**Kick-off: serial bus servo joint**

Our customer builds joints for a large maker of classroom robots, which reopens the price every year. They need a serial bus servo with brackets at both ends, so that joints bolt together into small arms and pan-tilt heads. Without brackets, the same servo must also turn endlessly to drive wheels.

**Needs**
- 30,000 joints a year.
- Hold 1.3 kg, taken at the tool face, with the joint horizontal for as long as the user likes.
- At 7.4 V: 1.62 N m peak torque, 390 degrees/s unloaded, no more than 15 W.
- Controlled travel of 200 degrees with brackets fitted.
- Complete joint within 80 mm high, 60 mm along the shaft and 35 mm wide when upright, and no more than 85 g.
- Used indoors and dry. No washing.

**Must fit**
- Frame cut-outs for the standard 40 × 20 mm servo body.
- Horns and wheels with the standard 25-tooth, 5.9 mm servo spline and an M3 centre screw.
- The customer's tool and base plates: six M2 screws on a 15 mm circle, at 0, 45, 135, 180, 225 and 315 degrees, round a 9.4 mm boss.
- A half-duplex TTL bus with 6 to 8.4 V on the same cable. Each joint passes the bus on. Cables end in 3-pin Molex 5264 plugs.

**Cost**
The aim is 12 euros works cost per joint, brackets included. Expect to be asked for less each year, so avoid anything that only one supplier can make.

**Our means**
We are a small-drives maker with moulding, presswork, milling, turning, gear hobbing down to module 0.3, grinding and an assembly line. Regular suppliers offer die and investment casting, forging, extrusion, cold heading, powder metallurgy, wire forming, heat treatment, plating, painting and circuit boards.

**Design reasoning**

## What 1.3 kg and 390 degrees/s ask of the motor

Holding a load for good heats the motor, so I allow a third of peak torque: 1.62 / 3 = 0.54 N m. The moving half of the joint takes about 0.01 N m of that. The tool face may then lie (0.54 − 0.01) / (1.3 × 9.81) = 41.6 mm from the axis. I set it at 39 mm.

The 20 mm body leaves room for a 17 mm motor can with walls round it. A stock brushed motor of that size runs at 17,900 rpm and gives 7.3 mN m at 2 A. The speed asks for 17,900 / 65 = 275:1. With about 95% per mesh over four meshes, the peak is 7.3 × 275.7 × 0.81 = 1,630 mN m. Input power is 7.4 × 2 = 14.8 W, so the controller limits the current to 2 A.

## Choices that shape the joint

| Question | Taken | Rejected, and why |
|---|---|---|
| Reduction | Four spur stages | Worm stage: at 50% overall, 7.3 × 275.7 × 0.5 = 1.0 N m, too weak. Three spur stages: 6.5:1 each, so a 13-tooth pinion of module 0.4 needs a 34 mm wheel |
| Bracket support | Driven horn in front, free pivot behind | Horn alone: the load's centre is 17.7 mm from the upper bearing, and the bearings are 7.1 mm apart, so their play shows 2.5 times over |
| Case | Glass-filled nylon | Die-cast aluminium: twice the density adds about 17 g and takes the joint to 95 g |
| Angle sensor | Potentiometer without stops | Magnet and sensor chip: no wear, but dearer, and the 12 euro aim decides |
| Brackets | 1.5 mm aluminium, 2 mm for the long one | 1 mm steel: slightly less stiff in bending than 1.5 mm aluminium and twice the weight |

## Folding four stages into 40 mm

The stages are 9:48, 12:48, 12:48 and 13:42, or 275.7:1. The last is module 0.4, the others 0.3. For the first, 12:64 would give the same ratio, but at module 0.3, our finest hob, that wheel is over 19 mm across.

The four centre distances add up to 37.6 mm, so the axes can't stand in a row. The first and third gears share one middle pin, 11 mm from the output. The second gear runs 9 mm beyond it on its own spindles, above the motor pinion. The motor stands behind the gears at one end of the case. The potentiometer lies behind the output, and the board behind that.

At peak torque the output tooth force is 1,620 / 8.4 / cos 20° = 205 N. Flank pressures are estimated at 440, 1,040, 1,400 and 1,700 MPa from the motor on. Case-hardened flanks bear about 1,500 MPa for good, against 0.58 × 1,700 = 990 MPa in holding, and up to 1.6 times as much for brief peaks. Brass serves for the first mesh only.

## Carrying the output in the height available

Two identical 6 × 10 × 3 mm ball bearings carry the output gear. One sits in the front cover. The other sits inside the gear, on a hollow journal of the middle case, almost level with the teeth. It takes 90% of the tooth force, 185 N, against a static rating of 218 N. Webs tie its pedestal to the case walls.

The sensor shaft rises through the journal into an acetal coupler in the gear. Fine ribs in the coupler grip the shaft without play. The 220 degree track leaves 10 degrees spare at each end of travel. Neither gear nor sensor has a stop, so the bare servo turns endlessly.

## Brackets that go on after the horn

The long bracket is 47 mm inside. Its front arm is an open fork that slides round the horn's hub and takes three M2 screws. A brass sleeve enters the rear arm from outside and forms the free pivot, with an acetal washer between arm and case.

The axis stands 30.5 mm above the base. At 100 degrees of tilt, the flange's lowest corner is still 11 mm above the mounting surface.

The short bracket bolts to both case flanges with four M2 screws and nuts. Ribs on the flanges hold the nuts. Both bases carry the customer's hole pattern.

## Pieces, and what their processes ask

| Pieces | Material | Process and its demands |
|---|---|---|
| Front cover, middle case, rear cover | PA6-GF30 | Injection moulded; 0.6 degree draft, walls about 1 mm |
| Long and short bracket | Aluminium 5052-H32 | Progressive die, painted; 1.5 mm inside bends, 2 mm on the long one |
| Motor pinion | Brass C360 | Turned and hobbed |
| First wheel | Brass C260 | Blanked, broached, hobbed |
| First pinion | 42CrMo4 | Turned and hobbed right through |
| Second, third and output gears | 16MnCr5 | Metal injection moulded, case-hardened, ground on running faces |
| Middle pin | 16MnCr5 | Cold headed, case-hardened, ground |
| Pin bushes, idler sleeve | Brass C360 | Turned; sleeve nickel plated |
| Sensor coupler, idler washer | Acetal | Injection moulded |
| Horn | Aluminium 6061-T6 | Turned, broached, tapped, anodised |
| Board | FR4 | Four layers, reflowed |
| Labels | PET | Die cut |

A hob can't cut a pinion that stands right beside a larger wheel. The first gear is therefore a wheel pressed on a toothed stub, which is enough for 39 mN m. The third gear carries about 530 mN m, so it and its neighbours are moulded in one piece. At 30,000 a year that also avoids cutting and joining two parts per gear.

Motor, bearings, connectors, nuts and most screws are catalogue types. The potentiometer is ordered without stops.

## Power and signals

The board crosses the case at the rear seam. Its two tabs come out between the flanges, each with a bus socket, so the sockets stay within the 30 mm flange width. The sockets are in parallel and pass the bus on. Two wires run to the motor and three to the potentiometer, each set with a service loop and a keyed plug. None of these wires crosses the joint. The bus cable from one joint to the next does, and needs slack for 200 degrees.

## Putting it together

1. Press wheel and pinion together, the motor pinion on its shaft, coupler and lower bearing into the output gear, and upper bearing and bushes into the front cover.
2. Drop the first gear into its round room in the middle case, which centres it, and press the middle pin through it.
3. Glue in the motor and screw in the potentiometer.
4. Add the second gear, output gear and third gear, then the front cover.
5. Fit the board, plug in both leads, close the rear cover and drive four long screws from the front.
6. Power the servo to mid-track, fit the horn square and store the zero.
7. Fit the brackets.

For service, brackets and horn come off first, and the four case screws then open the case. The glued motor, and the first gear under its pressed pin, stay in the middle case.

## Check against the brief

| Target | Verdict |
|---|---|
| 1.3 kg held at the tool face | Torque met: 1.3 × 9.81 × 0.039 + 0.01 = 0.51 N m of 0.54. That 0.54 rests on the estimated 95% per mesh, but in holding friction helps: even without it, 0.67 A holds 7.3 / 3 × 275.7 = 670 mN m. Motor heating (0.67² × 3.2 Ω = 1.4 W) to be tested |
| 1.62 N m peak | Drive gives 1.63 N m by estimate, and the long bracket bears it, see below. To be tested: the gears' 95% per mesh, below which the drive falls short too and the new motor must make up for it, and the middle pin, where 106 N × 4.9 mm on a 1.97 mm foot gives about 690 MPa. The notch at the foot's step comes on top and has to be worked out before release; if the steel can't bear it, the foot must be thicker |
| 390 degrees/s | Missed: 17,900 / 275.7 = 64.9 rpm, or 390 degrees/s, leaves nothing for drag in the gears. The motor needs a faster winding, chosen once the drag is measured, and a higher current limit to keep its torque |
| 15 W at 7.4 V | To be tested: 14.8 W for the motor and 7.4 × 0.02 = 0.15 W for the logic would leave no room for error in the current limit. The controller therefore caps the motor's power too, at 14 W, reckoned from current, duty and supply voltage. That leaves 15 − 14 − 0.15 = 0.85 W for error; stall takes only 13 W, so peak torque doesn't fall |
| 200 degrees; endless when bare | Met: 220 degrees of track less 2 × 10 spare; no stop in gear or sensor |
| 80 × 60 × 35 mm | Met: 69.5 × 54.6 × 30 mm over screw heads and sockets |
| 85 g | Not shown yet: 78 g by estimate, but the 7 g left must also cover the board's chips, the switch and any extra weight of the new motor. To be added up with their weights |
| Body, spline, plates, bus | Met: 40 × 20 mm case; 25 teeth on 5.9 mm, M3 thread; six 2.2 mm holes on a 15 mm circle round a 9.6 mm one; two Molex 5267 sockets for 5264 plugs. For access to the plate screws, see below |
| Indoors, dry | Met; sockets and board tabs are bare |
| 30,000 a year | The processes suit it, but cycle times still have to be set against our machines' and line's hours |
| No single-source parts | To be confirmed: the inner lead connectors and the potentiometer still need second sources |
| 12 euros | Not costed; every piece and the assembly must be priced before release. Served by the potentiometer, one-piece moulded gears, one bearing type and catalogue parts |

Weak spots, open until the changes named are made and the customer, whom I still have to ask, agrees to the play and wind-up:
- **Long bracket.** Only its horn arm carries torque. In 1.5 mm sheet the base would see 3.15 × 1,620 / (20 × 1.5²) = 113 MPa in shear. It yields at about 111, so peak torque could leave a permanent set. The bracket is therefore made of 2 mm sheet, which brings the stress to 3.2 × 1,620 / (20 × 2²) = 65 MPa for a third more bracket weight and a longer idler sleeve. It may still wind up 0.6 to 0.9 degrees, which is (1.5 / 2)³ = 0.42 of what the thinner sheet would.
- **Play.** About 0.8 degrees at the output at nominal sizes, and perhaps 1.4 with fits in mid-band. To be measured.
- **Motor mesh.** Its contact ratio is estimated at 1.37, falling to 1.06 at the worst fits.
- **No brake.** The load can sink when power is cut. A switch on the board that closes without power must short the motor, so that the load sinks slowly; how slowly has to be tested. I still have to choose one that adds little to the motor's 3.2 Ω, and to find room for it on the board.
- **Stall.** The motor turns 2² × 3.2 = 13 W into heat, so after 2 seconds at stall the firmware drops the current to 0.67 A, which still gives 0.54 N m. A heavier load then sinks. How hot the winding gets in those 2 seconds has to be tested.
- **Bus current.** The sockets carry 3 A, so a chain fed from one end can't have two joints at 2 A each. An arm at work could overheat them, so the supply must cut off any chain that goes on drawing over 3 A, which I have to settle with the customer; all joints of that chain then lose power.
- **Plate screws.** The case covers both bracket bases from inside. Screws driven from that side have to go in before the bracket is fitted to the servo. Whether the customer can work in that order isn't settled; if not, the bases must take screws from the plate's side.

The model that follows doesn't yet have the faster motor with its higher current limit, or the switch that shorts the motor. I won't release it until both are in.

design.py (build123d, millimetres) builds the pieces and their assembly, and ends with product, the parts list, where each made piece names the folder of its shop programs. Its other words: bodies: what moves as one, the first standing still; joins: how the copies of a body hold; joints: a tree, each at 0 in the pose drawn; couples: gears, screws, belts and cables; cables: drawn only; order: each copy with the way it comes from, and how far; show: about six seconds of the product at work; stands: false if it is held, hung or bolted down; mounted: what a wall, door or bench holds; yearly: how many are made in a year; spec: the ratings, loads, sizes and flows of such a product; drives: what moves each axis; tools: tool points with their payload; tolerances: datums, sizes and fits that matter, by piece. Part 1 of 2:

FILE: design.py
"""The servo's own frame: z along the output shaft toward the horn, from midway between the flanges;
x from the output shaft toward the motor."""

import math
from collections import namedtuple

from build123d import *


# ---- Case
CASE_L, CASE_W, CASE_R = 40, 20, 1
CASE_MID = 10                       # the case's middle, from the output shaft
DRAFT = 0.6
FRONT_ROOF, FRONT_SEAM, REAR_SEAM, REAR_ROOF = 18.5, 7.6, -9.4, -19.7
ROOF_EDGE, FLANGE_EDGE = 0.4, 0.3
COVER_WALL, MIDDLE_WALL, ROOF, FLOOR, ROOM_R = 1, 1.1, 1.5, 1.2, 0.2
BOSS_D, BOSS_TOP, SHAFT_HOLE = 12.4, 20.3, 6.4
DIMPLE_X, DIMPLE_D, DIMPLE_DEPTH, PIP_D = 15.5, 2.4, 0.5, 0.8
REAR_PIP_X, REAR_PIP_D, REAR_PIP_H = 22.5, 1.6, 0.3
CASE_SCREW_X, PAIR = 35.5, 15.5     # PAIR: between any two holes that take one bracket lip
NOTCH_R, NOTCH_FLOOR = 2.1, 16.7    # corner notches for the case screws' heads
POST_R, POST_CAP_R = 2, 3.1         # screw posts, and their caps under the notches
M2_CLEAR, M2_PILOT, M3_CLEAR, M3_PILOT = 2.2, 1.6, 3.2, 2.4
LIP_T, LIP_H, LIP_PLAY, LIP_LEAD = 1.1, 1, 0.05, 0.5    # locating lips at the seams
LIP_WALL = MIDDLE_WALL + LIP_PLAY + LIP_T               # the walls that carry them
GUIDE_H, GUIDE_FROM = 2.2, 6.5      # beyond the output gear the front lip is taller, and clocks the cover before the spindles meet it
SCREW_BORE, BORE_WAIST = 2.1, -1    # the case screws' drafted holes where they are narrowest
TONGUE_X, TONGUE_L, TONGUE_H, END_TONGUE_Y, END_TONGUE_L = 9, 4, 1.8, 3.7, 2.2   # rear lip, in four tongues
WINDOW_W, WINDOW_H = 4, 2.2
LEAD = 0.3                          # lead-in chamfers

# ---- Flanges
FLANGE_L, FLANGE_W, FLANGE_R, FLANGE_T = 50.5, 30, 9, 1.2
FLANGE_Z = 14.8                     # outer faces, each side of the middle
PARTING_Z = FLANGE_Z - FLANGE_EDGE  # the covers' walls are drafted both ways from here
CABLE_NOTCH, LUG_R = 6.5, 0.5
SIDE_ROWS, END_ROWS, SIDE_GAP = 25, 45.5, 5
TRAP_W, RIB_W, RIB_H = 4.15, 1.3, 1.2           # traps for ISO 4032 M2 nuts
SIDE_HOLES = [(CASE_MID + s * (SIDE_GAP / 2 + k * PAIR), t * SIDE_ROWS / 2) for s in (-1, 1) for k in (0, 1) for t in (-1, 1)]
END_HOLES = [(CASE_MID + s * END_ROWS / 2, t * PAIR / 2) for s in (-1, 1) for t in (-1, 1)]
CASE_SCREWS = [(CASE_MID + s * CASE_SCREW_X / 2, t * PAIR / 2) for s in (-1, 1) for t in (-1, 1)]

# ---- Gear train, greased: 9:48, 12:48, 12:48, 13:42 = 275.7:1
# Gears 2 and 3 and the output gear are metal injection mouldings, case-hardened to 58 HRC.
# Flank pressure at stall, from the motor on: 440, 1040, 1400 and 1700 MPa; 0.58 of that at the rated torque.
# Teeth, bores and bearings together leave 0.8 degrees of play at the output.
Gear = namedtuple("Gear", "module teeth shift tip")
PRESSURE_ANGLE, BACKLASH, SHIFT = 20, 0.02, 0.4  # each gear's share: a mesh bears centres 0.055 too close
MOTOR_PINION = Gear(0.3, 9, SHIFT, 3.5)         # the ratio of 12:64 at module 0.25, which needs a finer hob
PINION_1 = PINION_2 = Gear(0.3, 12, SHIFT, 4.4)
WHEEL_1 = WHEEL_2 = WHEEL_3 = Gear(0.3, 48, -SHIFT, 14.75)
PINION_3 = Gear(0.4, 13, SHIFT, 6.3)
OUTPUT = Gear(0.4, 42, -SHIFT, 17.25)


def centres(a, b):
    return a.module * (a.teeth + b.teeth) / 2


MIDDLE_X = centres(OUTPUT, PINION_3)
SECOND_X = MIDDLE_X + centres(WHEEL_3, PINION_2)
MOTOR_X = MIDDLE_X + centres(WHEEL_1, MOTOR_PINION)

STUB_D, STUB_MINOR, STUB_PRESS = 3.7, 3.2, 0.03  # wheel 1 is pressed on its pinion's turned-down teeth, which carry the torque
END_PLAY, TOP_PLAY, GEAR_EDGE, MESH_GAP = 0.05, 0.2, 0.15, 0.3
WHEEL_1_W, WHEEL_2_W, WHEEL_3_W, OUTPUT_W, MOTOR_PINION_W = 1.2, 1.2, 2.5, 3.2, 1.8
WHEEL_1_Z, WHEEL_2_Z, WHEEL_3_Z, MOTOR_PINION_Z = 4.8, 8.1, 13.2, 4.4
GEARS_TOP, OUTPUT_Z = WHEEL_3_Z + WHEEL_3_W, WHEEL_3_Z - MESH_GAP - OUTPUT_W
PINION_1_Z, PINION_2_Z, PINION_3_Z = WHEEL_1_Z - END_PLAY, WHEEL_3_Z - MESH_GAP, OUTPUT_Z - 2 * END_PLAY
PINION_1_L = PINION_3_Z - END_PLAY - PINION_1_Z

# ---- Spindles
# Gears 1 and 3 run on the stepped middle pin, whose foot is pressed into the deck. Gear 2 has its own two spindles.
GEAR_1_BORE, GEAR_3_BORE, BUSH_BORE, HOOD_SEAT = 2, 3, 2, 1.5
PIN_FOOT_D, PIN_BODY_D, PIN_TIP_D, PIN_PRESS = GEAR_1_BORE - 0.03, GEAR_3_BORE - 0.015, BUSH_BORE - 0.01, 0.02
SPINDLE_FOOT_D, SPINDLE_TIP_D = HOOD_SEAT - 0.05, BUSH_BORE - 0.02
PIN_Z, PIN_TOP, PIN_BLEND, SPINDLE_Z, SPINDLE_TOP = 2.1, 17.4, 0.4, 6.45, 17.3
BUSH_D, BUSH_L, BUSH_PRESS, BUSH_BOSS_D = 4, 1.7, 0.08, 6.2         # the press is over the knurl's crests
BUSH_Z = GEARS_TOP + TOP_PLAY

# ---- Gear deck
DECK_TOP, DECK_UNDER = 3.6, 1.3
WHEEL_ROOM_R, COLLAR_D = 7.5, 4.4   # wheel 1 drops straight into its room, which centres it for the pin
HOOD_D, HOOD_UNDER, HOOD_TOP, MOTOR_PILOT_PLAY = 7.2, 6.5, 7.9, 0.03
PEDESTAL_D, PEDESTAL_BORE = 7.3, 3.2
WEB_T, WEB_X = 1.2, 5.3             # webs tie the pedestal to the walls: its journal gives 0.012 at the rated torque
WELL_PLAY, WELL_WALL, WELL_GAP = 0.08, 1.1, 10.8

# ---- Output gear and its bearings
Bearing = namedtuple("Bearing", "bore outer width inner_land outer_land")
BEARING = Bearing(6, 10, 3, 7.2, 8.8)           # MR106ZZ, twice: 218 N static, against 185 N at stall
UPPER_Z, LOWER_Z, BEARING_RELIEF, GEAR_HUB_D = 16.2, 9.1, 0.2, 13.5
SEAT_PRESS, RING_PRESS = 0.04, 0.01             # outer rings: a light press against a shoulder, in the cover and in the gear
SHAFT_PLAY, JOURNAL_PLAY, SHAFT_END_PLAY = 0.01, 0.01, 0.2          # inner rings: a push fit on the shaft and on the deck's journal
SHOULDER_D, SPLINE_Z = 6.8, 19.8
SPLINE_D, SPLINE_ROOT, SPLINE_TEETH, SPLINE_TOP = 5.9, 5.3, 25, 24.3  # standard 25T servo spline
SPLINE_LAND, SPLINE_PLAY = 0.15, 0.03
SHAFT_THREAD, SHAFT_TAP_DRILL, SHAFT_THREAD_L, SHAFT_DRILL_L = 3, 2.5, 5.5, 6.3

# ---- Sensor coupler: its D-hole clears the shaft, and three fine ribs take up the play
COUPLER_D, COUPLER_L, COUPLER_Z, COUPLER_PRESS = 4.5, 3.2, 12.2, 0.1
COUPLER_BAND = 0.075                # centred on its outside, its hole and the gear's socket
KEY_X, KEY_L = 1.7, 1               # a flat at its far end clocks it to the output gear's spline
COUPLER_PLAY, COUPLER_LEAD, GRIP_R, GRIP_Y, GRIP_PRESS = 0.2, 0.4, 0.25, 0.65, 0.05

# ---- Horn and idler
HORN_D, HORN_T, HUB_D, HUB_H, HORN_EDGE = 19, 2.9, 9.4, 2.2, 0.2
HORN_THREAD, HORN_TAP_DRILL, HORN_PCD = 2, 1.6, 15
HORN_BORE, CHIP_ROOM_D, CHIP_ROOM_W = 5.4, 6.2, 0.6
IDLER_BOSS_D, IDLER_BOSS_TOP_D, IDLER_BOSS_H, IDLER_STEP_D, IDLER_STEP_H = 13.5, 12.5, 1.8, 10.5, 0.5
WASHER_D, WASHER_BORE, WASHER_T = 16, 8.2, 1.4
IDLER_HOLE, SLEEVE_D, SLEEVE_L, RIM_D, RIM_T = 8, 7.7, 2.3, 10, 1.4
PILOT_D, PILOT_L, PILOT_PLAY, SINK_D, SINK_DEPTH = 5.5, 1.3, 0.1, 5.5, 1.9
IDLER_POST_D, IDLER_POST_TOP, IDLER_CORE_D = 6, -12.8, 10
WASHER_Z = REAR_ROOF - IDLER_BOSS_H - IDLER_STEP_H
SLEEVE_Z = WASHER_Z - WASHER_T

# ---- Brackets
SHEET, LONG_SHEET, BRACKET_W = 1.5, 2, 20       # in 1.5 mm the long bracket's base would yield at peak torque
LONG_SPAN, AXIS_H = 47, 30.5
SHORT_SPAN, SHORT_H, SHORT_REACH, LIP_R = 2 * FLANGE_Z, 8.7, 39, 1.5
CENTRE_HOLE, BRACKET_HOLE, FORK_TIP_R = 9.6, M2_CLEAR, 1.8
BASE_HOLE_ANGLES = (0, 45, 135, 180, 225, 315)
FORK_HOLE_ANGLES = (180, 225, 270, 315, 360)
LIP_HOLE_H = SHORT_REACH - CASE_MID - END_ROWS / 2
HORN_Z = LONG_SPAN / 2 - HORN_T

# ---- Motor and potentiometer
MOTOR_D, MOTOR_L, MOTOR_BOSS_D, MOTOR_BOSS_H, MOTOR_SHAFT_D, MOTOR_SHAFT_OUT = 17, 18, 4.5, 1, 1.5, 4.5
MOTOR_PINION_BORE = MOTOR_SHAFT_D - 0.03
TAG_W, TAG_T, TAG_H, MOTOR_TAG_Y = 1.6, 0.3, 1.4, 5.5
POT_D, POT_H, POT_BUSH_D, POT_BUSH_H, POT_SHAFT_D, POT_SHAFT_TOP = 12.5, 5, 4, 1, 2.5, 14.8
POT_FLAT, POT_FLAT_L = 0.75, 3      # the shaft's one flat, from the axis; at mid-track it faces the ear
POT_EAR_X, POT_EAR_W, POT_EAR_T, POT_POST_D, POT_RING_T, POT_RING_H = 8.8, 4, 1, 4.6, 1, 2.5
POT_PLAY, POT_PILOT_PLAY = 0.1, 0.04
POT_TAG_X, POT_TAG_PITCH = -4.5, 2.2
POT_TURN = 35                       # of body, shaft and coupler alike, so that mid-track is the joint's 0; the ear lies beside the motor's well

# ---- Board, sockets and labels
BOARD_T, TAB_W, TAB_ROOT, BOARD_R = 1, 12.4, 10.2, 0.5
BOARD_FROM, BOARD_TO, BOARD_W, BOARD_NOSE_W, BOARD_NECK_W, SLOT_PLAY = -7.5, 10.6, 15, 10.4, 10.6, 0.2
WIRE_NOTCH = (8.4, -2.2)            # the corner by which the sensor's lead comes round the board
BOARD_Z = REAR_SEAM - BOARD_T
PEG_X, PEG_Y, PEG_D, PEG_HOLE, PEG_RIB_W = 3.2, 8.7, 1.25, 1.3, 1.6  # two pegs of the middle case locate the board
PEGS = [(PEG_X, s * PEG_Y) for s in (-1, 1)]
BOARD_SEAT = BOARD_Z - 0.15
CRUSH_X, CRUSH_W, CRUSH_PRESS = 4.8, 0.6, 0.04  # crush ribs on that seat clamp the board without holding the seam open
SOCKET_L, SOCKET_W, SOCKET_H, SOCKET_WALL, SOCKET_FLOOR = 9.9, 4.9, 6, 0.6, 1.4   # Molex 5267-03A, for the 5264 plug
SOCKET_BACK, SOCKET_KEY, SOCKET_FOOT, LATCH_Y = 1.8, 1, 0.9, 1.2    # its pins stand SOCKET_BACK from the side that faces the case
SOCKET_PITCH, SOCKET_PIN_D, SOCKET_HOLE, SOCKET_TAIL = 2.5, 0.7, 0.85, 2.5
SOCKET_Y = FLANGE_W / 2 - SOCKET_W + SOCKET_BACK
SOCKET_PINS = [(k * SOCKET_PITCH, s * SOCKET_Y) for s in (-1, 1) for k in (-1, 0, 1)]
LABEL_L, LABEL_W, LABEL_R, LABEL_T, LABEL_X, LABEL_Z = 20.5, 16, 1, 0.1, 17.3, -0.6

# ---- Leads: Molex Pico-EZmate plugs, pressed down into sockets on the board's rear face
Lead = namedtuple("Lead", "ways wire x y turn")     # turn: the way its wires leave
MOTOR_LEAD, SENSOR_LEAD = Lead(2, 0.8, 7.3, 4.4, 180), Lead(3, 0.6, 4.9, -4.2, 0)
LEAD_PITCH, HEADER_BACK, HEADER_MOUTH, HEADER_H, HEADER_WALL, HEADER_FLOOR, PLUG_PRESS = 1.2, 2, 2.5, 1.55, 0.5, 0.3, 0.02

# ---- Screws: small pan heads with cross recess
Screw = namedtuple("Screw", "d length pitch head head_h")
CASE_SCREW = Screw(2, 32, -0.63, 3.5, 1.3)
POT_SCREW = Screw(2, 5, -0.63, 3.5, 1.3)
IDLER_SCREW = Screw(3, 10, -1.06, 5, 1.8)
FORK_SCREW = Screw(2, 5.5, 0.4, 3.5, 1.3)
FLANGE_SCREW = Screw(2, 8, 0.4, 3.5, 1.3)
HORN_SCREW = Screw(3, 6, 0.5, 5, 1.8)
NUT_AF, NUT_H = 4, 1.6              # ISO 4032 M2
TIP_ROOM = 0.6                      # under the tip of a thread-forming screw

SLOPE = math.tan(math.radians(DRAFT))
FROM_BASE = (Align.CENTER, Align.CENTER, Align.MIN)
FROM_TOP = (Align.CENTER, Align.CENTER, Align.MAX)


# ================================================================ Shared sketches

def up(z):
    return Plane.XY.offset(z)


def down(z):
    return Plane((0, 0, z), x_dir=(1, 0, 0), z_dir=(0, 0, -1))


def polar(r, degrees):
    return r * math.cos(math.radians(degrees)), r * math.sin(math.radians(degrees))


def disc(d, x=0):
    with BuildSketch() as sketch:
        with Locations((x, 0)):
            Circle(d / 2)
    return sketch.sketch


def half_section(points):
    """A turned shape's section from (diameter, z) points, to be revolved about z."""
    with BuildSketch(Plane.XZ) as sketch:
        Polygon(*[(d / 2, z) for d, z in points], align=None)
    return sketch.sketch


def drafted(plane, outline, height):
    """The outline, extruded from the plane with the mould's draft."""
    with BuildPart() as prism:
        extrude(outline, height, dir=(0, 0, 1))
        draft(prism.faces().filter_by(Plane.XY, reverse=True), Plane.XY, DRAFT)
    return plane * prism.part


def case_outline():
    with BuildSketch() as sketch:
        with Locations((CASE_MID, 0)):
            RectangleRounded(CASE_L, CASE_W, CASE_R)
    return sketch.sketch


def corners(r):
    """The case's four corners, out to r round each case screw."""
    reach = 4
    with BuildSketch() as sketch:
        with Locations((CASE_MID, 0)):
            with GridLocations(CASE_SCREW_X + 2 * reach, PAIR + 2 * reach, 2, 2):
                RectangleRounded(2 * (reach + r), 2 * (reach + r), r)
    return sketch.sketch


def sharp(sketch):
    """The vertices at which an outline has a corner."""
    ends = [(edge @ k, edge % k) for edge in sketch.edges() for k in (0, 1)]

    def turns(vertex):
        ways = [way for point, way in ends if (point - Vector(vertex)).length < 1e-4]
        return ways[0].cross(ways[-1]).length > 0.05
    return [vertex for vertex in sketch.vertices() if turns(vertex)]


def room(wall, post):
    """The inside of the case, between its walls and screw posts."""
    with BuildSketch() as sketch:
        with Locations((CASE_MID, 0)):
            Rectangle(CASE_L - 2 * wall, CASE_W - 2 * wall)
        add(corners(post), mode=Mode.SUBTRACT)
        fillet(sharp(sketch), ROOM_R)
    return sketch.sketch


def screw_bores(waist, mouth):
    """The case screws' holes, which widen from z = waist to z = mouth."""
    length = abs(mouth - waist)
    with BuildPart() as bores:
        with Locations((up if mouth > waist else down)(waist)):
            with Locations(CASE_SCREWS):
                Cone(SCREW_BORE / 2, SCREW_BORE / 2 + length * SLOPE, length, align=FROM_BASE)
    return bores.part


def flange_outline():
    with BuildSketch() as sketch:
        with Locations((CASE_MID, 0)):
            RectangleRounded(FLANGE_L, FLANGE_W, FLANGE_R)
            with GridLocations(2 * CASE_L - COVER_WALL, 0, 2, 1):
                Rectangle(CASE_L, CABLE_NOTCH, mode=Mode.SUBTRACT)
        fillet([v for v in sharp(sketch) if abs(v.X - CASE_MID) > CASE_L / 2], LUG_R)
        with Locations(SIDE_HOLES + END_HOLES):
            Circle(M2_CLEAR / 2, mode=Mode.SUBTRACT)
    return sketch.sketch


def flange(plane):
    """It grows inward from its outer face, whose edge is rounded."""
    with BuildPart() as plate:
        extrude(flange_outline(), FLANGE_T, dir=(0, 0, 1))
        rim = plate.faces().sort_by(Axis.Z)[0].outer_wire().edges()
        fillet([edge for edge in rim if abs(edge.center().Y) > 1], FLANGE_EDGE)
    return plane * plate.part


def nut_traps():
    """The ribs on a flange's inner face: one each side of every hole."""
    pad, root = TRAP_W + 2 * RIB_W, 0.1
    rows = [(x, 0) for x, y in SIDE_HOLES if y > 0]
    with BuildSketch() as sketch:
        with Locations(rows):
            Rectangle(pad, FLANGE_W + 1)
        with Locations((CASE_MID, 0)):
            with GridLocations(2 * CASE_L - 2 * CASE_R, 0, 2, 1):
                Rectangle(CASE_L, PAIR + pad)
        with Locations(rows):
            with GridLocations(0, 2 * CASE_W - 2 * root, 1, 2):
                Rectangle(TRAP_W, CASE_W, mode=Mode.SUBTRACT)
        with Locations((CASE_MID, 0)):
            with GridLocations(2 * CASE_L - 2 * root, PAIR, 2, 2):
                Rectangle(CASE_L, TRAP_W, mode=Mode.SUBTRACT)
            with GridLocations(CASE_L, CASE_W, 2, 2):
                Circle(CASE_R)
        add(flange_outline(), mode=Mode.INTERSECT)
    return sketch.sketch


def tooth_gaps(gear):
    """The gaps between involute teeth, with rounded roots; a tooth lies on +x."""
    m, angle = gear.module, math.radians(PRESSURE_ANGLE)
    pitch = m * gear.teeth / 2
    base, root, out = pitch * math.cos(angle), pitch - m * (1.25 - gear.shift), gear.tip / 2 + 0.02
    start = max(base, root + m / 4)

    def involute(r):
        return math.sqrt((r / base) ** 2 - 1) - math.acos(base / r)

    def half_gap(r):
        tooth = (m * (math.pi / 2 + 2 * gear.shift * math.tan(angle)) - BACKLASH) / (2 * pitch) + involute(pitch) - involute(r)
        return 180 / gear.teeth - math.degrees(tooth)

    radii = [start + (out - start) * part for part in (0, 0.2, 0.55, 1)]
    foot = half_gap(start) * 0.6
    with BuildSketch() as gap:
        with BuildLine():
            for s in (1, -1):
                Spline([polar(r, s * half_gap(r)) for r in radii])
            Spline(polar(start, half_gap(start)), polar(root + m / 20, foot), (root, 0), polar(root + m / 20, -foot), polar(start, -half_gap(start)))
            Polyline(polar(out, half_gap(out)), (out + m, 0), polar(out, -half_gap(out)))
        make_face()
    with BuildSketch() as sketch:
        with PolarLocations(0, gear.teeth, start_angle=180 / gear.teeth):
            add(gap.sketch)
    return sketch.sketch


def stub_hole():
    """The broached hole by which wheel 1 sits on its pinion."""
    with BuildSketch() as sketch:
        Circle((STUB_D - STUB_PRESS) / 2)
        add(tooth_gaps(PINION_1), mode=Mode.SUBTRACT)
        Circle(STUB_MINOR / 2)
    return sketch.sketch


def d_shape(play=0):
    """The end of the potentiometer's shaft; its flat faces +x."""
    with BuildSketch() as sketch:
        Circle((POT_SHAFT_D + play) / 2)
        split(bisect_by=Plane.YZ.offset(POT_FLAT + play / 2), keep=Keep.BOTTOM)
    return sketch.sketch


def coupler_key():
    """What the coupler's flat takes off, and the output gear's socket keeps."""
    with BuildSketch() as sketch:
        Circle(COUPLER_D / 2 + LEAD)
        split(bisect_by=Plane.YZ.offset(KEY_X))
    return sketch.sketch


def spline_points(play=0):
    step = 360 / SPLINE_TEETH
    tip, root = (SPLINE_D + play) / 2, (SPLINE_ROOT + play) / 2
    land = math.degrees(SPLINE_LAND / SPLINE_D)
    return [polar(r, k * step + a) for k in range(SPLINE_TEETH) for r, a in ((root, land - step / 2), (tip, -land), (tip, land), (root, step / 2 - land))]


# ================================================================ Case

def make_front_cover():
    ceiling, seat_top = FRONT_ROOF - ROOF, UPPER_Z + BEARING.width
    cap = NOTCH_FLOOR - FLANGE_T
    pins = [(MIDDLE_X, 0), (SECOND_X, 0)]
    with BuildPart() as cover:
        extrude(up(PARTING_Z) * case_outline(), FRONT_ROOF - PARTING_Z, taper=DRAFT)
        extrude(up(NOTCH_FLOOR) * corners(NOTCH_R), FRONT_ROOF, mode=Mode.SUBTRACT)
        fillet(cover.edges().group_by(Axis.Z)[-1], ROOF_EDGE)
        extrude(down(PARTING_Z) * case_outline(), PARTING_Z - FRONT_SEAM, taper=DRAFT)
        add(flange(down(FLANGE_Z)))
        extrude(down(FLANGE_Z - FLANGE_T) * nut_traps(), RIB_H)
        extrude(up(FRONT_ROOF) * disc(BOSS_D), BOSS_TOP - FRONT_ROOF, taper=3)
        fillet(cover.edges().group_by(Axis.Z)[-1], ROOF_EDGE)
        # gear room
        add(drafted(up(FRONT_SEAM), room(COVER_WALL, POST_R), cap - FRONT_SEAM), mode=Mode.SUBTRACT)
        extrude(up(cap) * room(MIDDLE_WALL, POST_CAP_R), ceiling - cap, dir=(0, 0, 1), mode=Mode.SUBTRACT)
        # bearing seat; its shoulder touches the outer ring only
        extrude(up(UPPER_Z) * disc(BOSS_D), ceiling - UPPER_Z)
        seat = BEARING.outer - SEAT_PRESS
        revolve(half_section([(0, UPPER_Z), (seat + 2 * LEAD, UPPER_Z), (seat, UPPER_Z + LEAD), (seat, seat_top),
                              (BEARING.outer_land, seat_top), (BEARING.outer_land, seat_top + BEARING_RELIEF),
                              (SHAFT_HOLE, seat_top + BEARING_RELIEF), (SHAFT_HOLE, BOSS_TOP), (0, BOSS_TOP)]), Axis.Z, mode=Mode.SUBTRACT)
        # bosses for the pin bushes
        foot = BUSH_Z + 0.1
        with Locations([(x, y, foot) for x, y in pins]):
            Cylinder(BUSH_BOSS_D / 2, ceiling - foot, align=FROM_BASE)
            Cylinder(BUSH_D / 2, BUSH_Z + BUSH_L - foot, align=FROM_BASE, mode=Mode.SUBTRACT)
            Cone(BUSH_D / 2 + 0.2, BUSH_D / 2, LEAD, align=FROM_BASE, mode=Mode.SUBTRACT)
        with Locations((DIMPLE_X, 0, FRONT_ROOF - DIMPLE_DEPTH)):
            Cone(DIMPLE_D / 2 - 0.2, DIMPLE_D / 2, DIMPLE_DEPTH, align=FROM_BASE, mode=Mode.SUBTRACT)
            Cylinder(PIP_D / 2, DIMPLE_DEPTH / 2, align=FROM_BASE)
        add(screw_bores(NOTCH_FLOOR, FRONT_SEAM), mode=Mode.SUBTRACT)
    return cover.part


def sensor_room():
    """The middle case behind the deck, up to the wall of the motor's well."""
    with BuildSketch() as sketch:
        with Locations((CASE_MID - CASE_L / 2 + MIDDLE_WALL, 0)):
            Rectangle(MOTOR_X + CASE_L / 2 - CASE_MID - MIDDLE_WALL, CASE_W - 2 * MIDDLE_WALL, align=(Align.MIN, Align.CENTER))
        add(corners(NOTCH_R), mode=Mode.SUBTRACT)
        with Locations((MOTOR_X, 0)):
            Circle(MOTOR_D / 2 + WELL_PLAY + WELL_WALL, mode=Mode.SUBTRACT)
        fillet(sharp(sketch), 0.7)
    return sketch.sketch


def well_gap():
    """Cores out the end wall behind the motor's well."""
    with BuildSketch() as sketch:
        with Locations((MOTOR_X, 0)):
            RectangleRounded(CASE_MID + CASE_L / 2 - MIDDLE_WALL - MOTOR_X, WELL_GAP, 0.7, align=(Align.MIN, Align.CENTER))
    return sketch.sketch


def front_lip(height):
    """Solid until the gear tub is cut into it; its top is a lead-in."""
    wall, post, top = COVER_WALL + LIP_PLAY, POST_R + LIP_PLAY, FRONT_SEAM + height
    with BuildPart() as lip:
        extrude(up(FRONT_SEAM) * room(wall, post), height - LIP_LEAD, dir=(0, 0, 1))
        loft([up(top - LIP_LEAD) * room(wall, post), up(top) * room(wall + LEAD, post + LEAD)], ruled=True)
    return lip.part


def webs():
    """Three straight from the pedestal to the walls, and one round wheel 1."""
    reach = CASE_W / 2 - LIP_WALL + LEAD
    with BuildSketch() as sketch:
        with Locations((MIDDLE_X, 0)):
            Circle(WHEEL_ROOM_R + WEB_T)
        split(bisect_by=Plane.YZ.offset(WEB_X), keep=Keep.BOTTOM)
        with Locations((0, 0), (WEB_X, 0)):
            Rectangle(WEB_T, 2 * reach)
        with Locations((WEB_X, 0)):
            Rectangle(reach + WEB_X, WEB_T, align=(Align.MAX, Align.CENTER))
    return sketch.sketch


POT_EAR = polar(POT_EAR_X, POT_TURN)
MOTOR_PILOT = MOTOR_BOSS_D + MOTOR_PILOT_PLAY


def make_middle_case():
    lip_top, depth = FRONT_SEAM + GUIDE_H, DECK_UNDER - REAR_SEAM
    ear, land = DECK_UNDER - POT_H + POT_EAR_T, LOWER_Z - SHAFT_END_PLAY
    journal, journal_top = BEARING.bore - JOURNAL_PLAY, LOWER_Z + BEARING.width - SHAFT_END_PLAY
    with BuildPart() as case:
        extrude(up(REAR_SEAM) * case_outline(), FRONT_SEAM - REAR_SEAM, taper=DRAFT)
        # lip and gear tub
        add(front_lip(LIP_H))
        add(front_lip(GUIDE_H).split(Plane.YZ.offset(GUIDE_FROM)))
        add(drafted(down(lip_top), room(LIP_WALL, POST_R + LIP_WALL - COVER_WALL), lip_top - DECK_TOP), mode=Mode.SUBTRACT)
        # pedestal of the lower bearing with its webs, and hood over the motor pinion, all cut back round wheel 1
        extrude(up(DECK_TOP) * disc(PEDESTAL_D), land - DECK_TOP, taper=DRAFT)
        add(drafted(up(DECK_TOP), webs(), FRONT_SEAM + LIP_H - DECK_TOP))
        extrude(up(DECK_TOP) * disc(HOOD_D, MOTOR_X), HOOD_TOP - DECK_TOP, taper=DRAFT)
        extrude(up(HOOD_TOP) * disc(COLLAR_D, SECOND_X), WHEEL_2_Z - END_PLAY - HOOD_TOP)
        with Locations((MIDDLE_X, 0, DECK_TOP)):
            Cone(WHEEL_ROOM_R, WHEEL_ROOM_R + (OUTPUT_Z - DECK_TOP) * SLOPE, OUTPUT_Z - DECK_TOP, align=FROM_BASE, mode=Mode.SUBTRACT)
        revolve(half_section([(0, land), (journal, land), (journal, journal_top - LEAD), (journal - LEAD, journal_top), (0, journal_top)]), Axis.Z)
        extrude(up(DECK_UNDER) * disc(MOTOR_PILOT, MOTOR_X), HOOD_UNDER - DECK_UNDER, taper=DRAFT, mode=Mode.SUBTRACT)
        # seats of the middle pin and of gear 2
        extrude(up(DECK_TOP) * disc(COLLAR_D, MIDDLE_X), PINION_1_Z - END_PLAY - DECK_TOP)
        for x, seat, floor, top in ((MIDDLE_X, PIN_FOOT_D - PIN_PRESS, PIN_Z, PINION_1_Z - END_PLAY), (SECOND_X, HOOD_SEAT, HOOD_UNDER, WHEEL_2_Z - END_PLAY)):
            with Locations((x, 0, top)):
                Cylinder(seat / 2, top - floor, align=FROM_TOP, mode=Mode.SUBTRACT)
                Cone(seat / 2, seat / 2 + LEAD / 2, LEAD, align=FROM_TOP, mode=Mode.SUBTRACT)
        # motor well and sensor room
        with Locations((MOTOR_X, 0, REAR_SEAM)):
            Cone(MOTOR_D / 2 + WELL_PLAY + depth * SLOPE, MOTOR_D / 2 + WELL_PLAY, depth, align=FROM_BASE, mode=Mode.SUBTRACT)
        for outline in (well_gap(), sensor_room()):
            add(drafted(up(REAR_SEAM), outline, depth), mode=Mode.SUBTRACT)
        # ribs and pegs for the board
        with BuildSketch(up(DECK_UNDER)):
            with Locations(PEGS):
                RectangleRounded(PEG_RIB_W, PEG_RIB_W, 0.3)
        extrude(amount=-depth, taper=DRAFT)
        with Locations([(x, y, REAR_SEAM) for x, y in PEGS]):
            Cylinder(PEG_D / 2, BOARD_T - 0.1, align=FROM_TOP)
        chamfer(case.edges().group_by(Axis.Z)[0], LEAD)
        # pocket and screw post of the potentiometer
        pocket = POT_D + POT_PLAY
        extrude(down(DECK_UNDER) * disc(pocket + 2 * POT_RING_T), POT_RING_H)
        with Locations((*POT_EAR, ear)):
            Cone(POT_POST_D / 2, POT_POST_D / 2 + (DECK_UNDER - ear) * SLOPE, DECK_UNDER - ear, align=FROM_BASE)
        rim = DECK_UNDER - POT_RING_H
        revolve(half_section([(0, rim), (pocket + LEAD, rim), (pocket, rim + LEAD), (pocket, DECK_UNDER), (POT_BUSH_D + POT_PILOT_PLAY, DECK_UNDER),
                              (POT_BUSH_D + POT_PILOT_PLAY, DECK_UNDER + POT_BUSH_H + POT_PLAY), (PEDESTAL_BORE + 0.2, DECK_UNDER + POT_BUSH_H + POT_PLAY),
                              (PEDESTAL_BORE, journal_top), (0, journal_top)]), Axis.Z, mode=Mode.SUBTRACT)
        with Locations((*POT_EAR, ear)):
            Cylinder(M2_PILOT / 2, POT_SCREW.length - POT_EAR_T + TIP_ROOM, align=FROM_BASE, mode=Mode.SUBTRACT)
        for seam in (FRONT_SEAM, REAR_SEAM):
            add(screw_bores(BORE_WAIST, seam), mode=Mode.SUBTRACT)
    return case.part


def rear_room():
    """The inside of the rear cover; its wall is thicker under the tongues."""
    with BuildSketch() as sketch:
        with Locations((CASE_MID + (LIP_WALL - COVER_WALL) / 2, 0)):
            Rectangle(CASE_L - COVER_WALL - LIP_WALL, CASE_W - 2 * COVER_WALL)
        add(corners(POST_R), mode=Mode.SUBTRACT)
        with Locations((TONGUE_X, 0)):
            with GridLocations(0, CASE_W, 1, 2):
                Rectangle(TONGUE_L + 1, 2 * LIP_WALL, mode=Mode.SUBTRACT)
        fillet(sharp(sketch), ROOM_R)
    return sketch.sketch


def make_rear_cover():
    floor, inner = REAR_ROOF + FLOOR, FLANGE_T - FLANGE_Z
    boss_top = REAR_ROOF - IDLER_BOSS_H
    table_from, table_to = SIDE_HOLES[2][0] + TRAP_W / 2, SIDE_HOLES[0][0] - TRAP_W / 2
    table_y, table_w = (CASE_W - 1 + FLANGE_W) / 4, (FLANGE_W - CASE_W + 1) / 2
    tongue = LIP_WALL - LIP_T / 2
    with BuildPart() as cover:
        extrude(down(-PARTING_Z) * case_outline(), -PARTING_Z - REAR_ROOF, taper=DRAFT)
        fillet(cover.edges().group_by(Axis.Z)[0], ROOF_EDGE)
        extrude(up(-PARTING_Z) * case_outline(), REAR_SEAM + PARTING_Z, taper=DRAFT)
        add(flange(up(-FLANGE_Z)))
        extrude(up(inner) * nut_traps(), RIB_H)
        # hollow tables under the board's tabs
        with BuildSketch(up(inner)):
            with Locations([((table_from + table_to) / 2, s * table_y) for s in (-1, 1)]):
                Rectangle(table_to - table_from, table_w)
        extrude(amount=BOARD_SEAT - inner, taper=DRAFT)
        with BuildSketch(up(BOARD_SEAT)):
            with Locations([((table_from + table_to) / 2, s * (table_y - LEAD + 0.1)) for s in (-1, 1)]):
                RectangleRounded(table_to - table_from - 2 * RIB_W - 0.4, table_w - 1.6, 0.5)
        extrude(amount=inner + 0.3 - BOARD_SEAT, mode=Mode.SUBTRACT)
        # idler boss with the washer's spigot
        revolve(half_section([(0, REAR_ROOF), (IDLER_BOSS_D, REAR_ROOF), (IDLER_BOSS_TOP_D, boss_top), (IDLER_STEP_D, boss_top), (IDLER_STEP_D, WASHER_Z),
                              (IDLER_HOLE, WASHER_Z), (IDLER_HOLE, SLEEVE_Z + LEAD), (IDLER_HOLE - LEAD, SLEEVE_Z), (0, SLEEVE_Z)]), Axis.Z)
        fillet(cover.edges().filter_by_position(Axis.Z, boss_top - 0.01, boss_top + 0.01).sort_by(SortBy.LENGTH)[-1], ROOF_EDGE)
        with Locations((REAR_PIP_X, 0, REAR_ROOF)):
            Cone(REAR_PIP_D / 4, REAR_PIP_D / 2, REAR_PIP_H, align=FROM_TOP)
        # room, cored boss and post for the idler screw
        add(drafted(down(REAR_SEAM), rear_room(), REAR_SEAM - floor), mode=Mode.SUBTRACT)
        extrude(down(floor) * disc(IDLER_CORE_D), floor - boss_top - FLOOR, taper=3, mode=Mode.SUBTRACT)
        extrude(up(boss_top + FLOOR) * disc(IDLER_POST_D), IDLER_POST_TOP - boss_top - FLOOR, taper=DRAFT)
        tip = SLEEVE_Z - SLEEVE_L - RIM_T + SINK_DEPTH + IDLER_SCREW.length
        seat = PILOT_D + PILOT_PLAY
        revolve(half_section([(0, SLEEVE_Z), (seat + LEAD, SLEEVE_Z), (seat, SLEEVE_Z + LEAD), (seat, WASHER_Z), (M3_PILOT, WASHER_Z),
                              (M3_PILOT - 0.16, tip + TIP_ROOM), (0, tip + TIP_ROOM)]), Axis.Z, mode=Mode.SUBTRACT)
        # tongues that enter the middle case
        with BuildSketch(up(REAR_SEAM)):
            with Locations([(TONGUE_X, s * (CASE_W / 2 - tongue)) for s in (-1, 1)]):
                Rectangle(TONGUE_L, LIP_T)
            with Locations([(CASE_MID - CASE_L / 2 + tongue, s * END_TONGUE_Y) for s in (-1, 1)]):
                Rectangle(LIP_T, END_TONGUE_L)
        extrude(amount=TONGUE_H)
        tops = cover.faces().group_by(Axis.Z)[-1]
        chamfer([max(top.edges().group_by(SortBy.LENGTH)[-1], key=lambda edge: edge.center().length) for top in tops], LEAD)
        # slots for the board with their crush ribs, window in the end wall, pilot holes for the case screws
        with Locations((0, 0, REAR_SEAM)):
            Box(BOARD_NECK_W + 2 * SLOT_PLAY, FLANGE_W, REAR_SEAM - BOARD_SEAT, align=FROM_TOP, mode=Mode.SUBTRACT)
        crush_from, crush_to = CASE_W / 2 - COVER_WALL + 0.1, FLANGE_W / 2 - 0.4
        with BuildSketch(Plane.XZ.offset(crush_from), Plane.XZ.offset(-crush_to)):
            with Locations([(s * CRUSH_X, BOARD_SEAT) for s in (-1, 1)]):
                Trapezoid(CRUSH_W, BOARD_Z + CRUSH_PRESS - BOARD_SEAT, 45, align=(Align.CENTER, Align.MIN))
        extrude(amount=crush_to - crush_from)
        with Locations((CASE_MID - CASE_L / 2, 0, REAR_SEAM)):
            Box(6, WINDOW_W, WINDOW_H, align=FROM_TOP, mode=Mode.SUBTRACT)
        pilot_end = NOTCH_FLOOR - CASE_SCREW.length - TIP_ROOM
        with Locations([(x, y, REAR_SEAM) for x, y in CASE_SCREWS]):
            CounterSinkHole(M2_PILOT / 2, M2_CLEAR / 2, REAR_SEAM - pilot_end, 60)
        with Locations([(x, y, floor) for x, y in CASE_SCREWS]):            # cored on down to the floor
            Cone(M2_PILOT / 2 - 0.1, M2_PILOT / 2, pilot_end - floor, align=FROM_BASE, mode=Mode.SUBTRACT)
    return cover.part


def make_label():
    """Self-adhesive film, without its print."""
    with BuildPart() as label:
        with BuildSketch():
            RectangleRounded(LABEL_L, LABEL_W, LABEL_R)
        extrude(amount=LABEL_T)
    return label.part


# ================================================================ Gear train

def ring_section(bore, outside, length, c=GEAR_EDGE):
    """A bored blank from z = 0 to length; outside is its profile, and the bore is chamfered by c at both ends."""
    return half_section([(bore + 2 * c, 0), *outside, (bore + 2 * c, length), (bore, length - c), (bore, c)])


def plain_profile(d, length, c=GEAR_EDGE):
    return [(d - 2 * c, 0), (d, c), (d, length - c), (d - 2 * c, length)]


STUB_L = WHEEL_1_W + END_PLAY
MOTOR_PINION_PROFILE = plain_profile(MOTOR_PINION.tip, MOTOR_PINION_W)
PINION_1_PROFILE = [*plain_profile(STUB_D, STUB_L)[:2], (STUB_D, STUB_L), (PINION_1.tip, STUB_L), *plain_profile(PINION_1.tip, PINION_1_L)[2:]]
BUSH_PROFILE = plain_profile(BUSH_D + BUSH_PRESS, BUSH_L)


def pinion(gear, profile, bore):
    length = profile[-1][1]
    with BuildPart() as part:
        revolve(ring_section(bore, profile, length), Axis.Z)
        extrude(tooth_gaps(gear), length, dir=(0, 0, 1), mode=Mode.SUBTRACT)
    return part.part


def make_motor_pinion():
    return pinion(MOTOR_PINION, MOTOR_PINION_PROFILE, MOTOR_PINION_BORE)


def make_pinion_1():
    return pinion(PINION_1, PINION_1_PROFILE, GEAR_1_BORE)


def make_wheel_1():
    with BuildPart() as wheel:
        with BuildSketch():
            Circle(WHEEL_1.tip / 2)
            add(tooth_gaps(WHEEL_1), mode=Mode.SUBTRACT)
            add(stub_hole(), mode=Mode.SUBTRACT)
        extrude(amount=WHEEL_1_W)
    return wheel.part


# Gears 2 and 3 stand on their wheel's outer face, at z = 0.
GEAR_2_L, GEAR_3_L = GEARS_TOP - WHEEL_2_Z, GEARS_TOP - PINION_3_Z
SPINDLE_FROM, SPINDLE_TO = SPINDLE_Z - WHEEL_2_Z, SPINDLE_TOP - WHEEL_2_Z


def make_gear_2():
    """Wheel, tall hub and pinion, between two spindles."""
    with BuildPart() as gear:
        revolve(half_section([(0, SPINDLE_FROM), (SPINDLE_FOOT_D - LEAD, SPINDLE_FROM), (SPINDLE_FOOT_D, SPINDLE_FROM + LEAD), (SPINDLE_FOOT_D, 0),
                              (WHEEL_2.tip, 0), (WHEEL_2.tip, WHEEL_2_W), (PINION_2.tip + LEAD, WHEEL_2_W), (PINION_2.tip, WHEEL_2_W + LEAD),
                              *plain_profile(PINION_2.tip, GEAR_2_L)[2:], (SPINDLE_TIP_D, GEAR_2_L), (SPINDLE_TIP_D, SPINDLE_TO - LEAD),
                              (SPINDLE_TIP_D - 2 * LEAD, SPINDLE_TO), (0, SPINDLE_TO)]), Axis.Z)
        extrude(tooth_gaps(WHEEL_2), WHEEL_2_W, dir=(0, 0, 1), mode=Mode.SUBTRACT)
        extrude(up(PINION_2_Z - WHEEL_2_Z) * tooth_gaps(PINION_2), GEARS_TOP - PINION_2_Z, dir=(0, 0, 1), mode=Mode.SUBTRACT)
    return gear.part


def make_gear_3():
    outside = [(WHEEL_3.tip, 0), (WHEEL_3.tip, WHEEL_3_W), (PINION_3.tip, WHEEL_3_W), *plain_profile(PINION_3.tip, GEAR_3_L)[2:]]
    with BuildPart() as gear:
        revolve(ring_section(GEAR_3_BORE, outside, GEAR_3_L), Axis.Z)
        extrude(tooth_gaps(WHEEL_3), WHEEL_3_W, dir=(0, 0, 1), mode=Mode.SUBTRACT)
        extrude(up(WHEEL_3_W) * tooth_gaps(PINION_3), GEAR_3_L, dir=(0, 0, 1), mode=Mode.SUBTRACT)
    return gear.part


# The middle pin stands on its foot, at z = 0.
PIN_L, BODY_FROM, BODY_TO = PIN_TOP - PIN_Z, PINION_3_Z - PIN_Z, GEARS_TOP + END_PLAY - PIN_Z
PIN_PROFILE = [(PIN_FOOT_D - 2 * LEAD, 0), (PIN_FOOT_D, LEAD), (PIN_FOOT_D, BODY_FROM), (PIN_BODY_D, BODY_FROM + LEAD),
               (PIN_BODY_D, BODY_TO - LEAD), (PIN_TIP_D, BODY_TO), (PIN_TIP_D, PIN_L - LEAD), (PIN_TIP_D - 2 * LEAD, PIN_L)]


def pin_section():
    """x is the radius and y the height."""
    with BuildSketch() as sketch:
        Polygon((0, 0), *[(d / 2, z) for d, z in PIN_PROFILE], (0, PIN_L), align=None)
        fillet([v for v in sketch.vertices() if abs(v.Y - BODY_FROM) < 0.01], PIN_BLEND)
    return sketch.sketch


def make_middle_pin():
    with BuildPart() as pin:
        revolve(Plane.XZ * pin_section(), Axis.Z)
    return pin.part


# The output gear stands on its hub, at z = 0; it has no stop lug, so that the bare servo turns endlessly.
OUTPUT_L, JOURNAL_FROM, SPLINE_FROM = SPLINE_TOP - LOWER_Z, UPPER_Z - LOWER_Z, SPLINE_Z - LOWER_Z
TEETH_FROM, TEETH_TO = OUTPUT_Z - LOWER_Z, OUTPUT_Z - LOWER_Z + OUTPUT_W
SHAFT_D, LOWER_SEAT = BEARING.bore - SHAFT_PLAY, BEARING.outer - RING_PRESS


def make_output_gear():
    thread_end, drill_end = OUTPUT_L - SHAFT_THREAD_L, OUTPUT_L - SHAFT_DRILL_L
    relief, socket_end = BEARING.width + BEARING_RELIEF, COUPLER_Z + COUPLER_L - LOWER_Z
    outside = [(GEAR_HUB_D - 2 * GEAR_EDGE, 0), (GEAR_HUB_D, GEAR_EDGE), (GEAR_HUB_D, TEETH_FROM),
               (OUTPUT.tip, TEETH_FROM), (OUTPUT.tip, TEETH_TO - GEAR_EDGE), (OUTPUT.tip - 2 * GEAR_EDGE, TEETH_TO),
               (SHOULDER_D + 2 * GEAR_EDGE, TEETH_TO), (SHOULDER_D, TEETH_TO + GEAR_EDGE), (SHOULDER_D, JOURNAL_FROM), (SHAFT_D, JOURNAL_FROM),
               (SHAFT_D, SPLINE_FROM - LEAD), (SPLINE_D, SPLINE_FROM), (SPLINE_D, OUTPUT_L - LEAD), (SPLINE_D - 2 * LEAD, OUTPUT_L)]
    seats = [(0, socket_end), (COUPLER_D, socket_end), (COUPLER_D, relief + LEAD), (COUPLER_D + LEAD, relief), (BEARING.outer_land, relief),
             (BEARING.outer_land, BEARING.width), (LOWER_SEAT, BEARING.width), (LOWER_SEAT, LEAD), (LOWER_SEAT + 2 * LEAD, 0)]
    thread = [(SHAFT_THREAD + 2 * LEAD, OUTPUT_L), (SHAFT_THREAD, OUTPUT_L - LEAD), (SHAFT_THREAD, thread_end),
              (SHAFT_TAP_DRILL, thread_end), (SHAFT_TAP_DRILL, drill_end), (0, drill_end - 0.3 * SHAFT_TAP_DRILL)]
    with BuildPart() as gear:
        revolve(half_section([*seats, *outside, *thread]), Axis.Z)
        extrude(up(socket_end - KEY_L) * Rot(Z=POT_TURN) * coupler_key(), KEY_L)
        with BuildSketch(up(SPLINE_FROM)):
            Circle(SHOULDER_D / 2)
            Polygon(*spline_points(), align=None, mode=Mode.SUBTRACT)
        extrude(amount=OUTPUT_L, mode=Mode.SUBTRACT)
        extrude(tooth_gaps(OUTPUT), TEETH_TO, dir=(0, 0, 1), mode=Mode.SUBTRACT)
    return gear.part


def make_coupler():
    """Its funnel lies at z = 0, and its flat faces +x."""
    d, hole, stand = COUPLER_D + COUPLER_PRESS, POT_SHAFT_D + COUPLER_PLAY, GRIP_R - GRIP_PRESS
    with BuildPart() as coupler:
        revolve(half_section([(0, 0), (d, 0), (d, COUPLER_L - LEAD), (d - LEAD, COUPLER_L), (0, COUPLER_L)]), Axis.Z)
        with BuildSketch():
            add(d_shape(COUPLER_PLAY))
            with Locations((POT_FLAT + stand, GRIP_Y), (POT_FLAT + stand, -GRIP_Y), (-POT_SHAFT_D / 2 - stand, 0)):
                Circle(GRIP_R, mode=Mode.SUBTRACT)
        extrude(amount=COUPLER_L, mode=Mode.SUBTRACT)
        extrude(up(COUPLER_L - KEY_L - END_PLAY) * coupler_key(), COUPLER_L, mode=Mode.SUBTRACT)
        Cone(hole / 2 + COUPLER_LEAD, 0, hole / 2 + COUPLER_LEAD, align=FROM_BASE, mode=Mode.SUBTRACT)
    return coupler.part


def make_pin_bush():
    """Its knurl is drawn plain"""
    with BuildPart() as bush:
        revolve(ring_section(BUSH_BORE, BUSH_PROFILE, BUSH_L, LEAD), Axis.Z)
    return bush.part


# ================================================================ Horn, idler and brackets

HORN_L, HORN_SOCKET = HORN_T + HUB_H, SPLINE_TOP - HORN_Z
HORN_PROFILE = [(HORN_D - 2 * HORN_EDGE, 0), (HORN_D, HORN_EDGE), (HORN_D, HORN_T - HORN_EDGE), (HORN_D - 2 * HORN_EDGE, HORN_T),
                (HUB_D, HORN_T), (HUB_D, HORN_L - LEAD), (HUB_D - 2 * LEAD, HORN_L)]

HORN_HOLES = [polar(HORN_PCD / 2, 90 * k) for k in range(4)]
# The sleeve's pilot begins at z = 0.
SLEEVE_ALL = PILOT_L + SLEEVE_L + RIM_T
SLEEVE_PROFILE = [(PILOT_D - 2 * LEAD, 0), (PILOT_D, LEAD), (PILOT_D, PILOT_L), (SLEEVE_D - 2 * HORN_EDGE, PILOT_L), (SLEEVE_D, PILOT_L + HORN_EDGE),
                  (SLEEVE_D, PILOT_L + SLEEVE_L), (RIM_D - 2 * HORN_EDGE, PILOT_L + SLEEVE_L), (RIM_D, PILOT_L + SLEEVE_L + HORN_EDGE),
                  (RIM_D, SLEEVE_ALL - LEAD), (RIM_D - 2 * LEAD, SLEEVE_ALL)]


def make_horn():
    teeth_end = HORN_SOCKET - CHIP_ROOM_W
    with BuildPart() as horn:
        revolve(half_section([(CHIP_ROOM_D, 0), *HORN_PROFILE, (M3_CLEAR, HORN_L), (M3_CLEAR, HORN_SOCKET), (CHIP_ROOM_D, HORN_SOCKET),
                              (CHIP_ROOM_D, teeth_end), (HORN_BORE, teeth_end), (HORN_BORE, (CHIP_ROOM_D - HORN_BORE) / 2)]), Axis.Z)
        with BuildSketch():
            Polygon(*spline_points(SPLINE_PLAY), align=None)
        extrude(amount=teeth_end, mode=Mode.SUBTRACT)
        with Locations(HORN_HOLES):
            Hole(HORN_THREAD / 2)
    return horn.part


def make_idler_sleeve():
    floor = SLEEVE_ALL - SINK_DEPTH
    with BuildPart() as sleeve:
        revolve(half_section([(M3_CLEAR, 0), *SLEEVE_PROFILE, (SINK_D, SLEEVE_ALL), (SINK_D, floor), (M3_CLEAR, floor)]), Axis.Z)
    return sleeve.part


def make_idler_washer():
    with BuildPart() as washer:
        with BuildSketch():
            Circle(WASHER_D / 2)
            Circle(WASHER_BORE / 2, mode=Mode.SUBTRACT)
        extrude(amount=WASHER_T)
    return washer.part


# Inside, the bends are as tight as the alloy takes: their radius is the sheet's thickness.
BEND_TOP, LONG_BEND_TOP = 2 * SHEET, 2 * LONG_SHEET     # where a bracket's arms begin, above its outer face
BASE_HOLES = [polar(HORN_PCD / 2, a) for a in BASE_HOLE_ANGLES]
FORK_HOLES = [(x, AXIS_H + y) for x, y in (polar(HORN_PCD / 2, a) for a in FORK_HOLE_ANGLES)]
LIP_HOLES = [(s * PAIR / 2, LIP_HOLE_H) for s in (-1, 1)]


def round_arm():
    with BuildSketch() as sketch:
        with Locations((0, LONG_BEND_TOP)):
            Rectangle(BRACKET_W, AXIS_H - LONG_BEND_TOP, align=(Align.CENTER, Align.MIN))
        with Locations((0, AXIS_H)):
            Circle(BRACKET_W / 2)
    return sketch.sketch


def fork_arm():
    with BuildSketch() as sketch:
        add(round_arm())
        with Locations((0, AXIS_H + BRACKET_W / 2)):
            SlotCenterToCenter(BRACKET_W, CENTRE_HOLE, rotation=90, mode=Mode.SUBTRACT)
        fillet([v for v in sharp(sketch) if v.Y > AXIS_H], FORK_TIP_R)
        with Locations(FORK_HOLES):
            Circle(BRACKET_HOLE / 2, mode=Mode.SUBTRACT)
    return sketch.sketch


def idler_arm():
    with BuildSketch() as sketch:
        add(round_arm())
        with Locations((0, AXIS_H)):
            Circle(IDLER_HOLE / 2, mode=Mode.SUBTRACT)
    return sketch.sketch


def lip():
    with BuildSketch() as sketch:
        with Locations((0, BEND_TOP)):
            Rectangle(BRACKET_W, SHORT_H - BEND_TOP, align=(Align.CENTER, Align.MIN))
        fillet(sketch.vertices().group_by(Axis.Y)[-1], LIP_R)
        with Locations(LIP_HOLES):
            Circle(BRACKET_HOLE / 2, mode=Mode.SUBTRACT)
    return sketch.sketch


def u_bracket(span, sheet, front, rear):
    """The base lies on z = 0 and the arms rise at -x and +x. Its holes match the horn's."""
    bend_top = 2 * sheet
    with BuildPart() as bracket:
        with BuildSketch(Plane.XZ):
            with Locations((0, 2 * bend_top)):
                RectangleRounded(span + 2 * sheet, 4 * bend_top, bend_top)
                RectangleRounded(span, 4 * bend_top - 2 * sheet, sheet, mode=Mode.SUBTRACT)
            Rectangle(2 * span, 2 * bend_top, mode=Mode.INTERSECT)
        extrude(amount=BRACKET_W / 2, both=True)
        extrude(Plane.YZ.offset(-span / 2 - sheet) * front, sheet, dir=(1, 0, 0))
        extrude(Plane.YZ.offset(span / 2) * rear, sheet, dir=(1, 0, 0))
        Hole(CENTRE_HOLE / 2)
        with Locations(BASE_HOLES):
            Hole(BRACKET_HOLE / 2)
    return bracket.part


def make_long_bracket():
    return u_bracket(LONG_SPAN, LONG_SHEET, fork_arm(), idler_arm())


def make_short_bracket():
    return u_bracket(SHORT_SPAN, SHEET, lip(), lip())


# ================================================================ Board

BOARD_HALF = [(BOARD_FROM, BOARD_NOSE_W / 2), (-BOARD_NECK_W / 2, BOARD_NOSE_W / 2), (-BOARD_NECK_W / 2, TAB_ROOT), (-TAB_W / 2, TAB_ROOT),
              (-TAB_W / 2, FLANGE_W / 2), (TAB_W / 2, FLANGE_W / 2), (TAB_W / 2, TAB_ROOT), (BOARD_NECK_W / 2, TAB_ROOT),
              (BOARD_NECK_W / 2, BOARD_W / 2), (BOARD_TO, BOARD_W / 2)]


def board_outline():
    inside = [(x, s * y) for x, y in (BOARD_HALF[k] for k in (1, 2, 7, 8)) for s in (-1, 1)] + [WIRE_NOTCH]
    with BuildSketch() as sketch:
        Polygon(*[(x, -y) for x, y in BOARD_HALF], *BOARD_HALF[::-1], align=None)
        with Locations(WIRE_NOTCH):
            Rectangle(BOARD_W, BOARD_W, align=(Align.MIN, Align.MAX), mode=Mode.SUBTRACT)
        fillet([v for v in sketch.vertices() if any(math.dist((v.X, v.Y), p) < 0.01 for p in inside)], BOARD_R)
    return sketch.sketch


def make_board():
    with BuildPart() as board:
        extrude(board_outline(), BOARD_T, dir=(0, 0, 1))
        for places, d in ((SOCKET_PINS, SOCKET_HOLE), (PEGS, PEG_HOLE)):
            with Locations(places):
                Hole(d / 2)
    return board.part


# ================================================================ Bought parts

def socket_outline(inset=0):
    """One corner is cut off, beside pin 3."""
    with BuildSketch() as sketch:
        with Locations((0, SOCKET_W / 2 - SOCKET_BACK)):
            Rectangle(SOCKET_L - 2 * inset, SOCKET_W - 2 * inset)
        chamfer(sketch.vertices().group_by(Axis.Y)[0].sort_by(Axis.X)[-1], SOCKET_KEY - inset / 2)
    return sketch.sketch


def make_socket():
    """Its pins lie on the x axis, and its outer side faces +y."""
    with BuildPart() as socket:
        extrude(socket_outline(), SOCKET_H, dir=(0, 0, 1))
        extrude(up(SOCKET_FLOOR) * socket_outline(SOCKET_WALL), SOCKET_H, dir=(0, 0, 1), mode=Mode.SUBTRACT)
        with Locations((0, SOCKET_WALL - SOCKET_BACK, 0)):     # polarising ribs between the pins
            with GridLocations(SOCKET_PITCH, 0, 2, 1):
                Box(0.5, 0.6, SOCKET_H - 0.8, align=FROM_BASE)
        with Locations((0, LATCH_Y, SOCKET_FLOOR + 0.6)):      # latch windows and their slits
            Box(SOCKET_L, 1.4, 3, align=FROM_BASE, mode=Mode.SUBTRACT)
            Box(SOCKET_L, 0.3, SOCKET_H, align=FROM_BASE, mode=Mode.SUBTRACT)
        with BuildSketch(Plane.YZ):                            # the slits' lead-in
            with Locations((LATCH_Y, SOCKET_H)):
                Rectangle(0.8, 0.8, rotation=45)
        extrude(amount=SOCKET_L, both=True, mode=Mode.SUBTRACT)
        with Locations((0, SOCKET_W - SOCKET_BACK, 0)):        # undercut foot
            Box(SOCKET_L, SOCKET_W, SOCKET_FOOT, align=FROM_BASE, mode=Mode.SUBTRACT)
        with GridLocations(SOCKET_PITCH, 0, 3, 1):
            Hole(SOCKET_PIN_D / 2)
    return socket.part


def plug_outline(lead, press=0):
    """Wires leave toward +x; the ears behind the socket's cheeks let it in one way only."""
    width = (lead.ways + 1.5) * LEAD_PITCH - 2 * HEADER_WALL + press
    with BuildSketch() as sketch:
        with Locations((HEADER_MOUTH, 0)):
            Rectangle(HEADER_MOUTH + HEADER_BACK - HEADER_WALL, width - HEADER_WALL, align=(Align.MAX, Align.CENTER))
        with Locations((HEADER_WALL - HEADER_BACK, 0)):
            Rectangle(HEADER_MOUTH + HEADER_BACK - 3 * HEADER_WALL, width, align=(Align.MIN, Align.CENTER))
    return sketch.sketch


def lead_socket(lead):
    """Surface-mounted on z = 0; its contacts and solder tabs aren't drawn"""
    with BuildPart() as socket:
        with BuildSketch():
            with Locations((HEADER_MOUTH, 0)):
                Rectangle(HEADER_MOUTH + HEADER_BACK, (lead.ways + 1.5) * LEAD_PITCH, align=(Align.MAX, Align.CENTER))
        extrude(amount=HEADER_H)
        extrude(up(HEADER_FLOOR) * plug_outline(lead), HEADER_H, dir=(0, 0, 1), mode=Mode.SUBTRACT)
    return socket.part
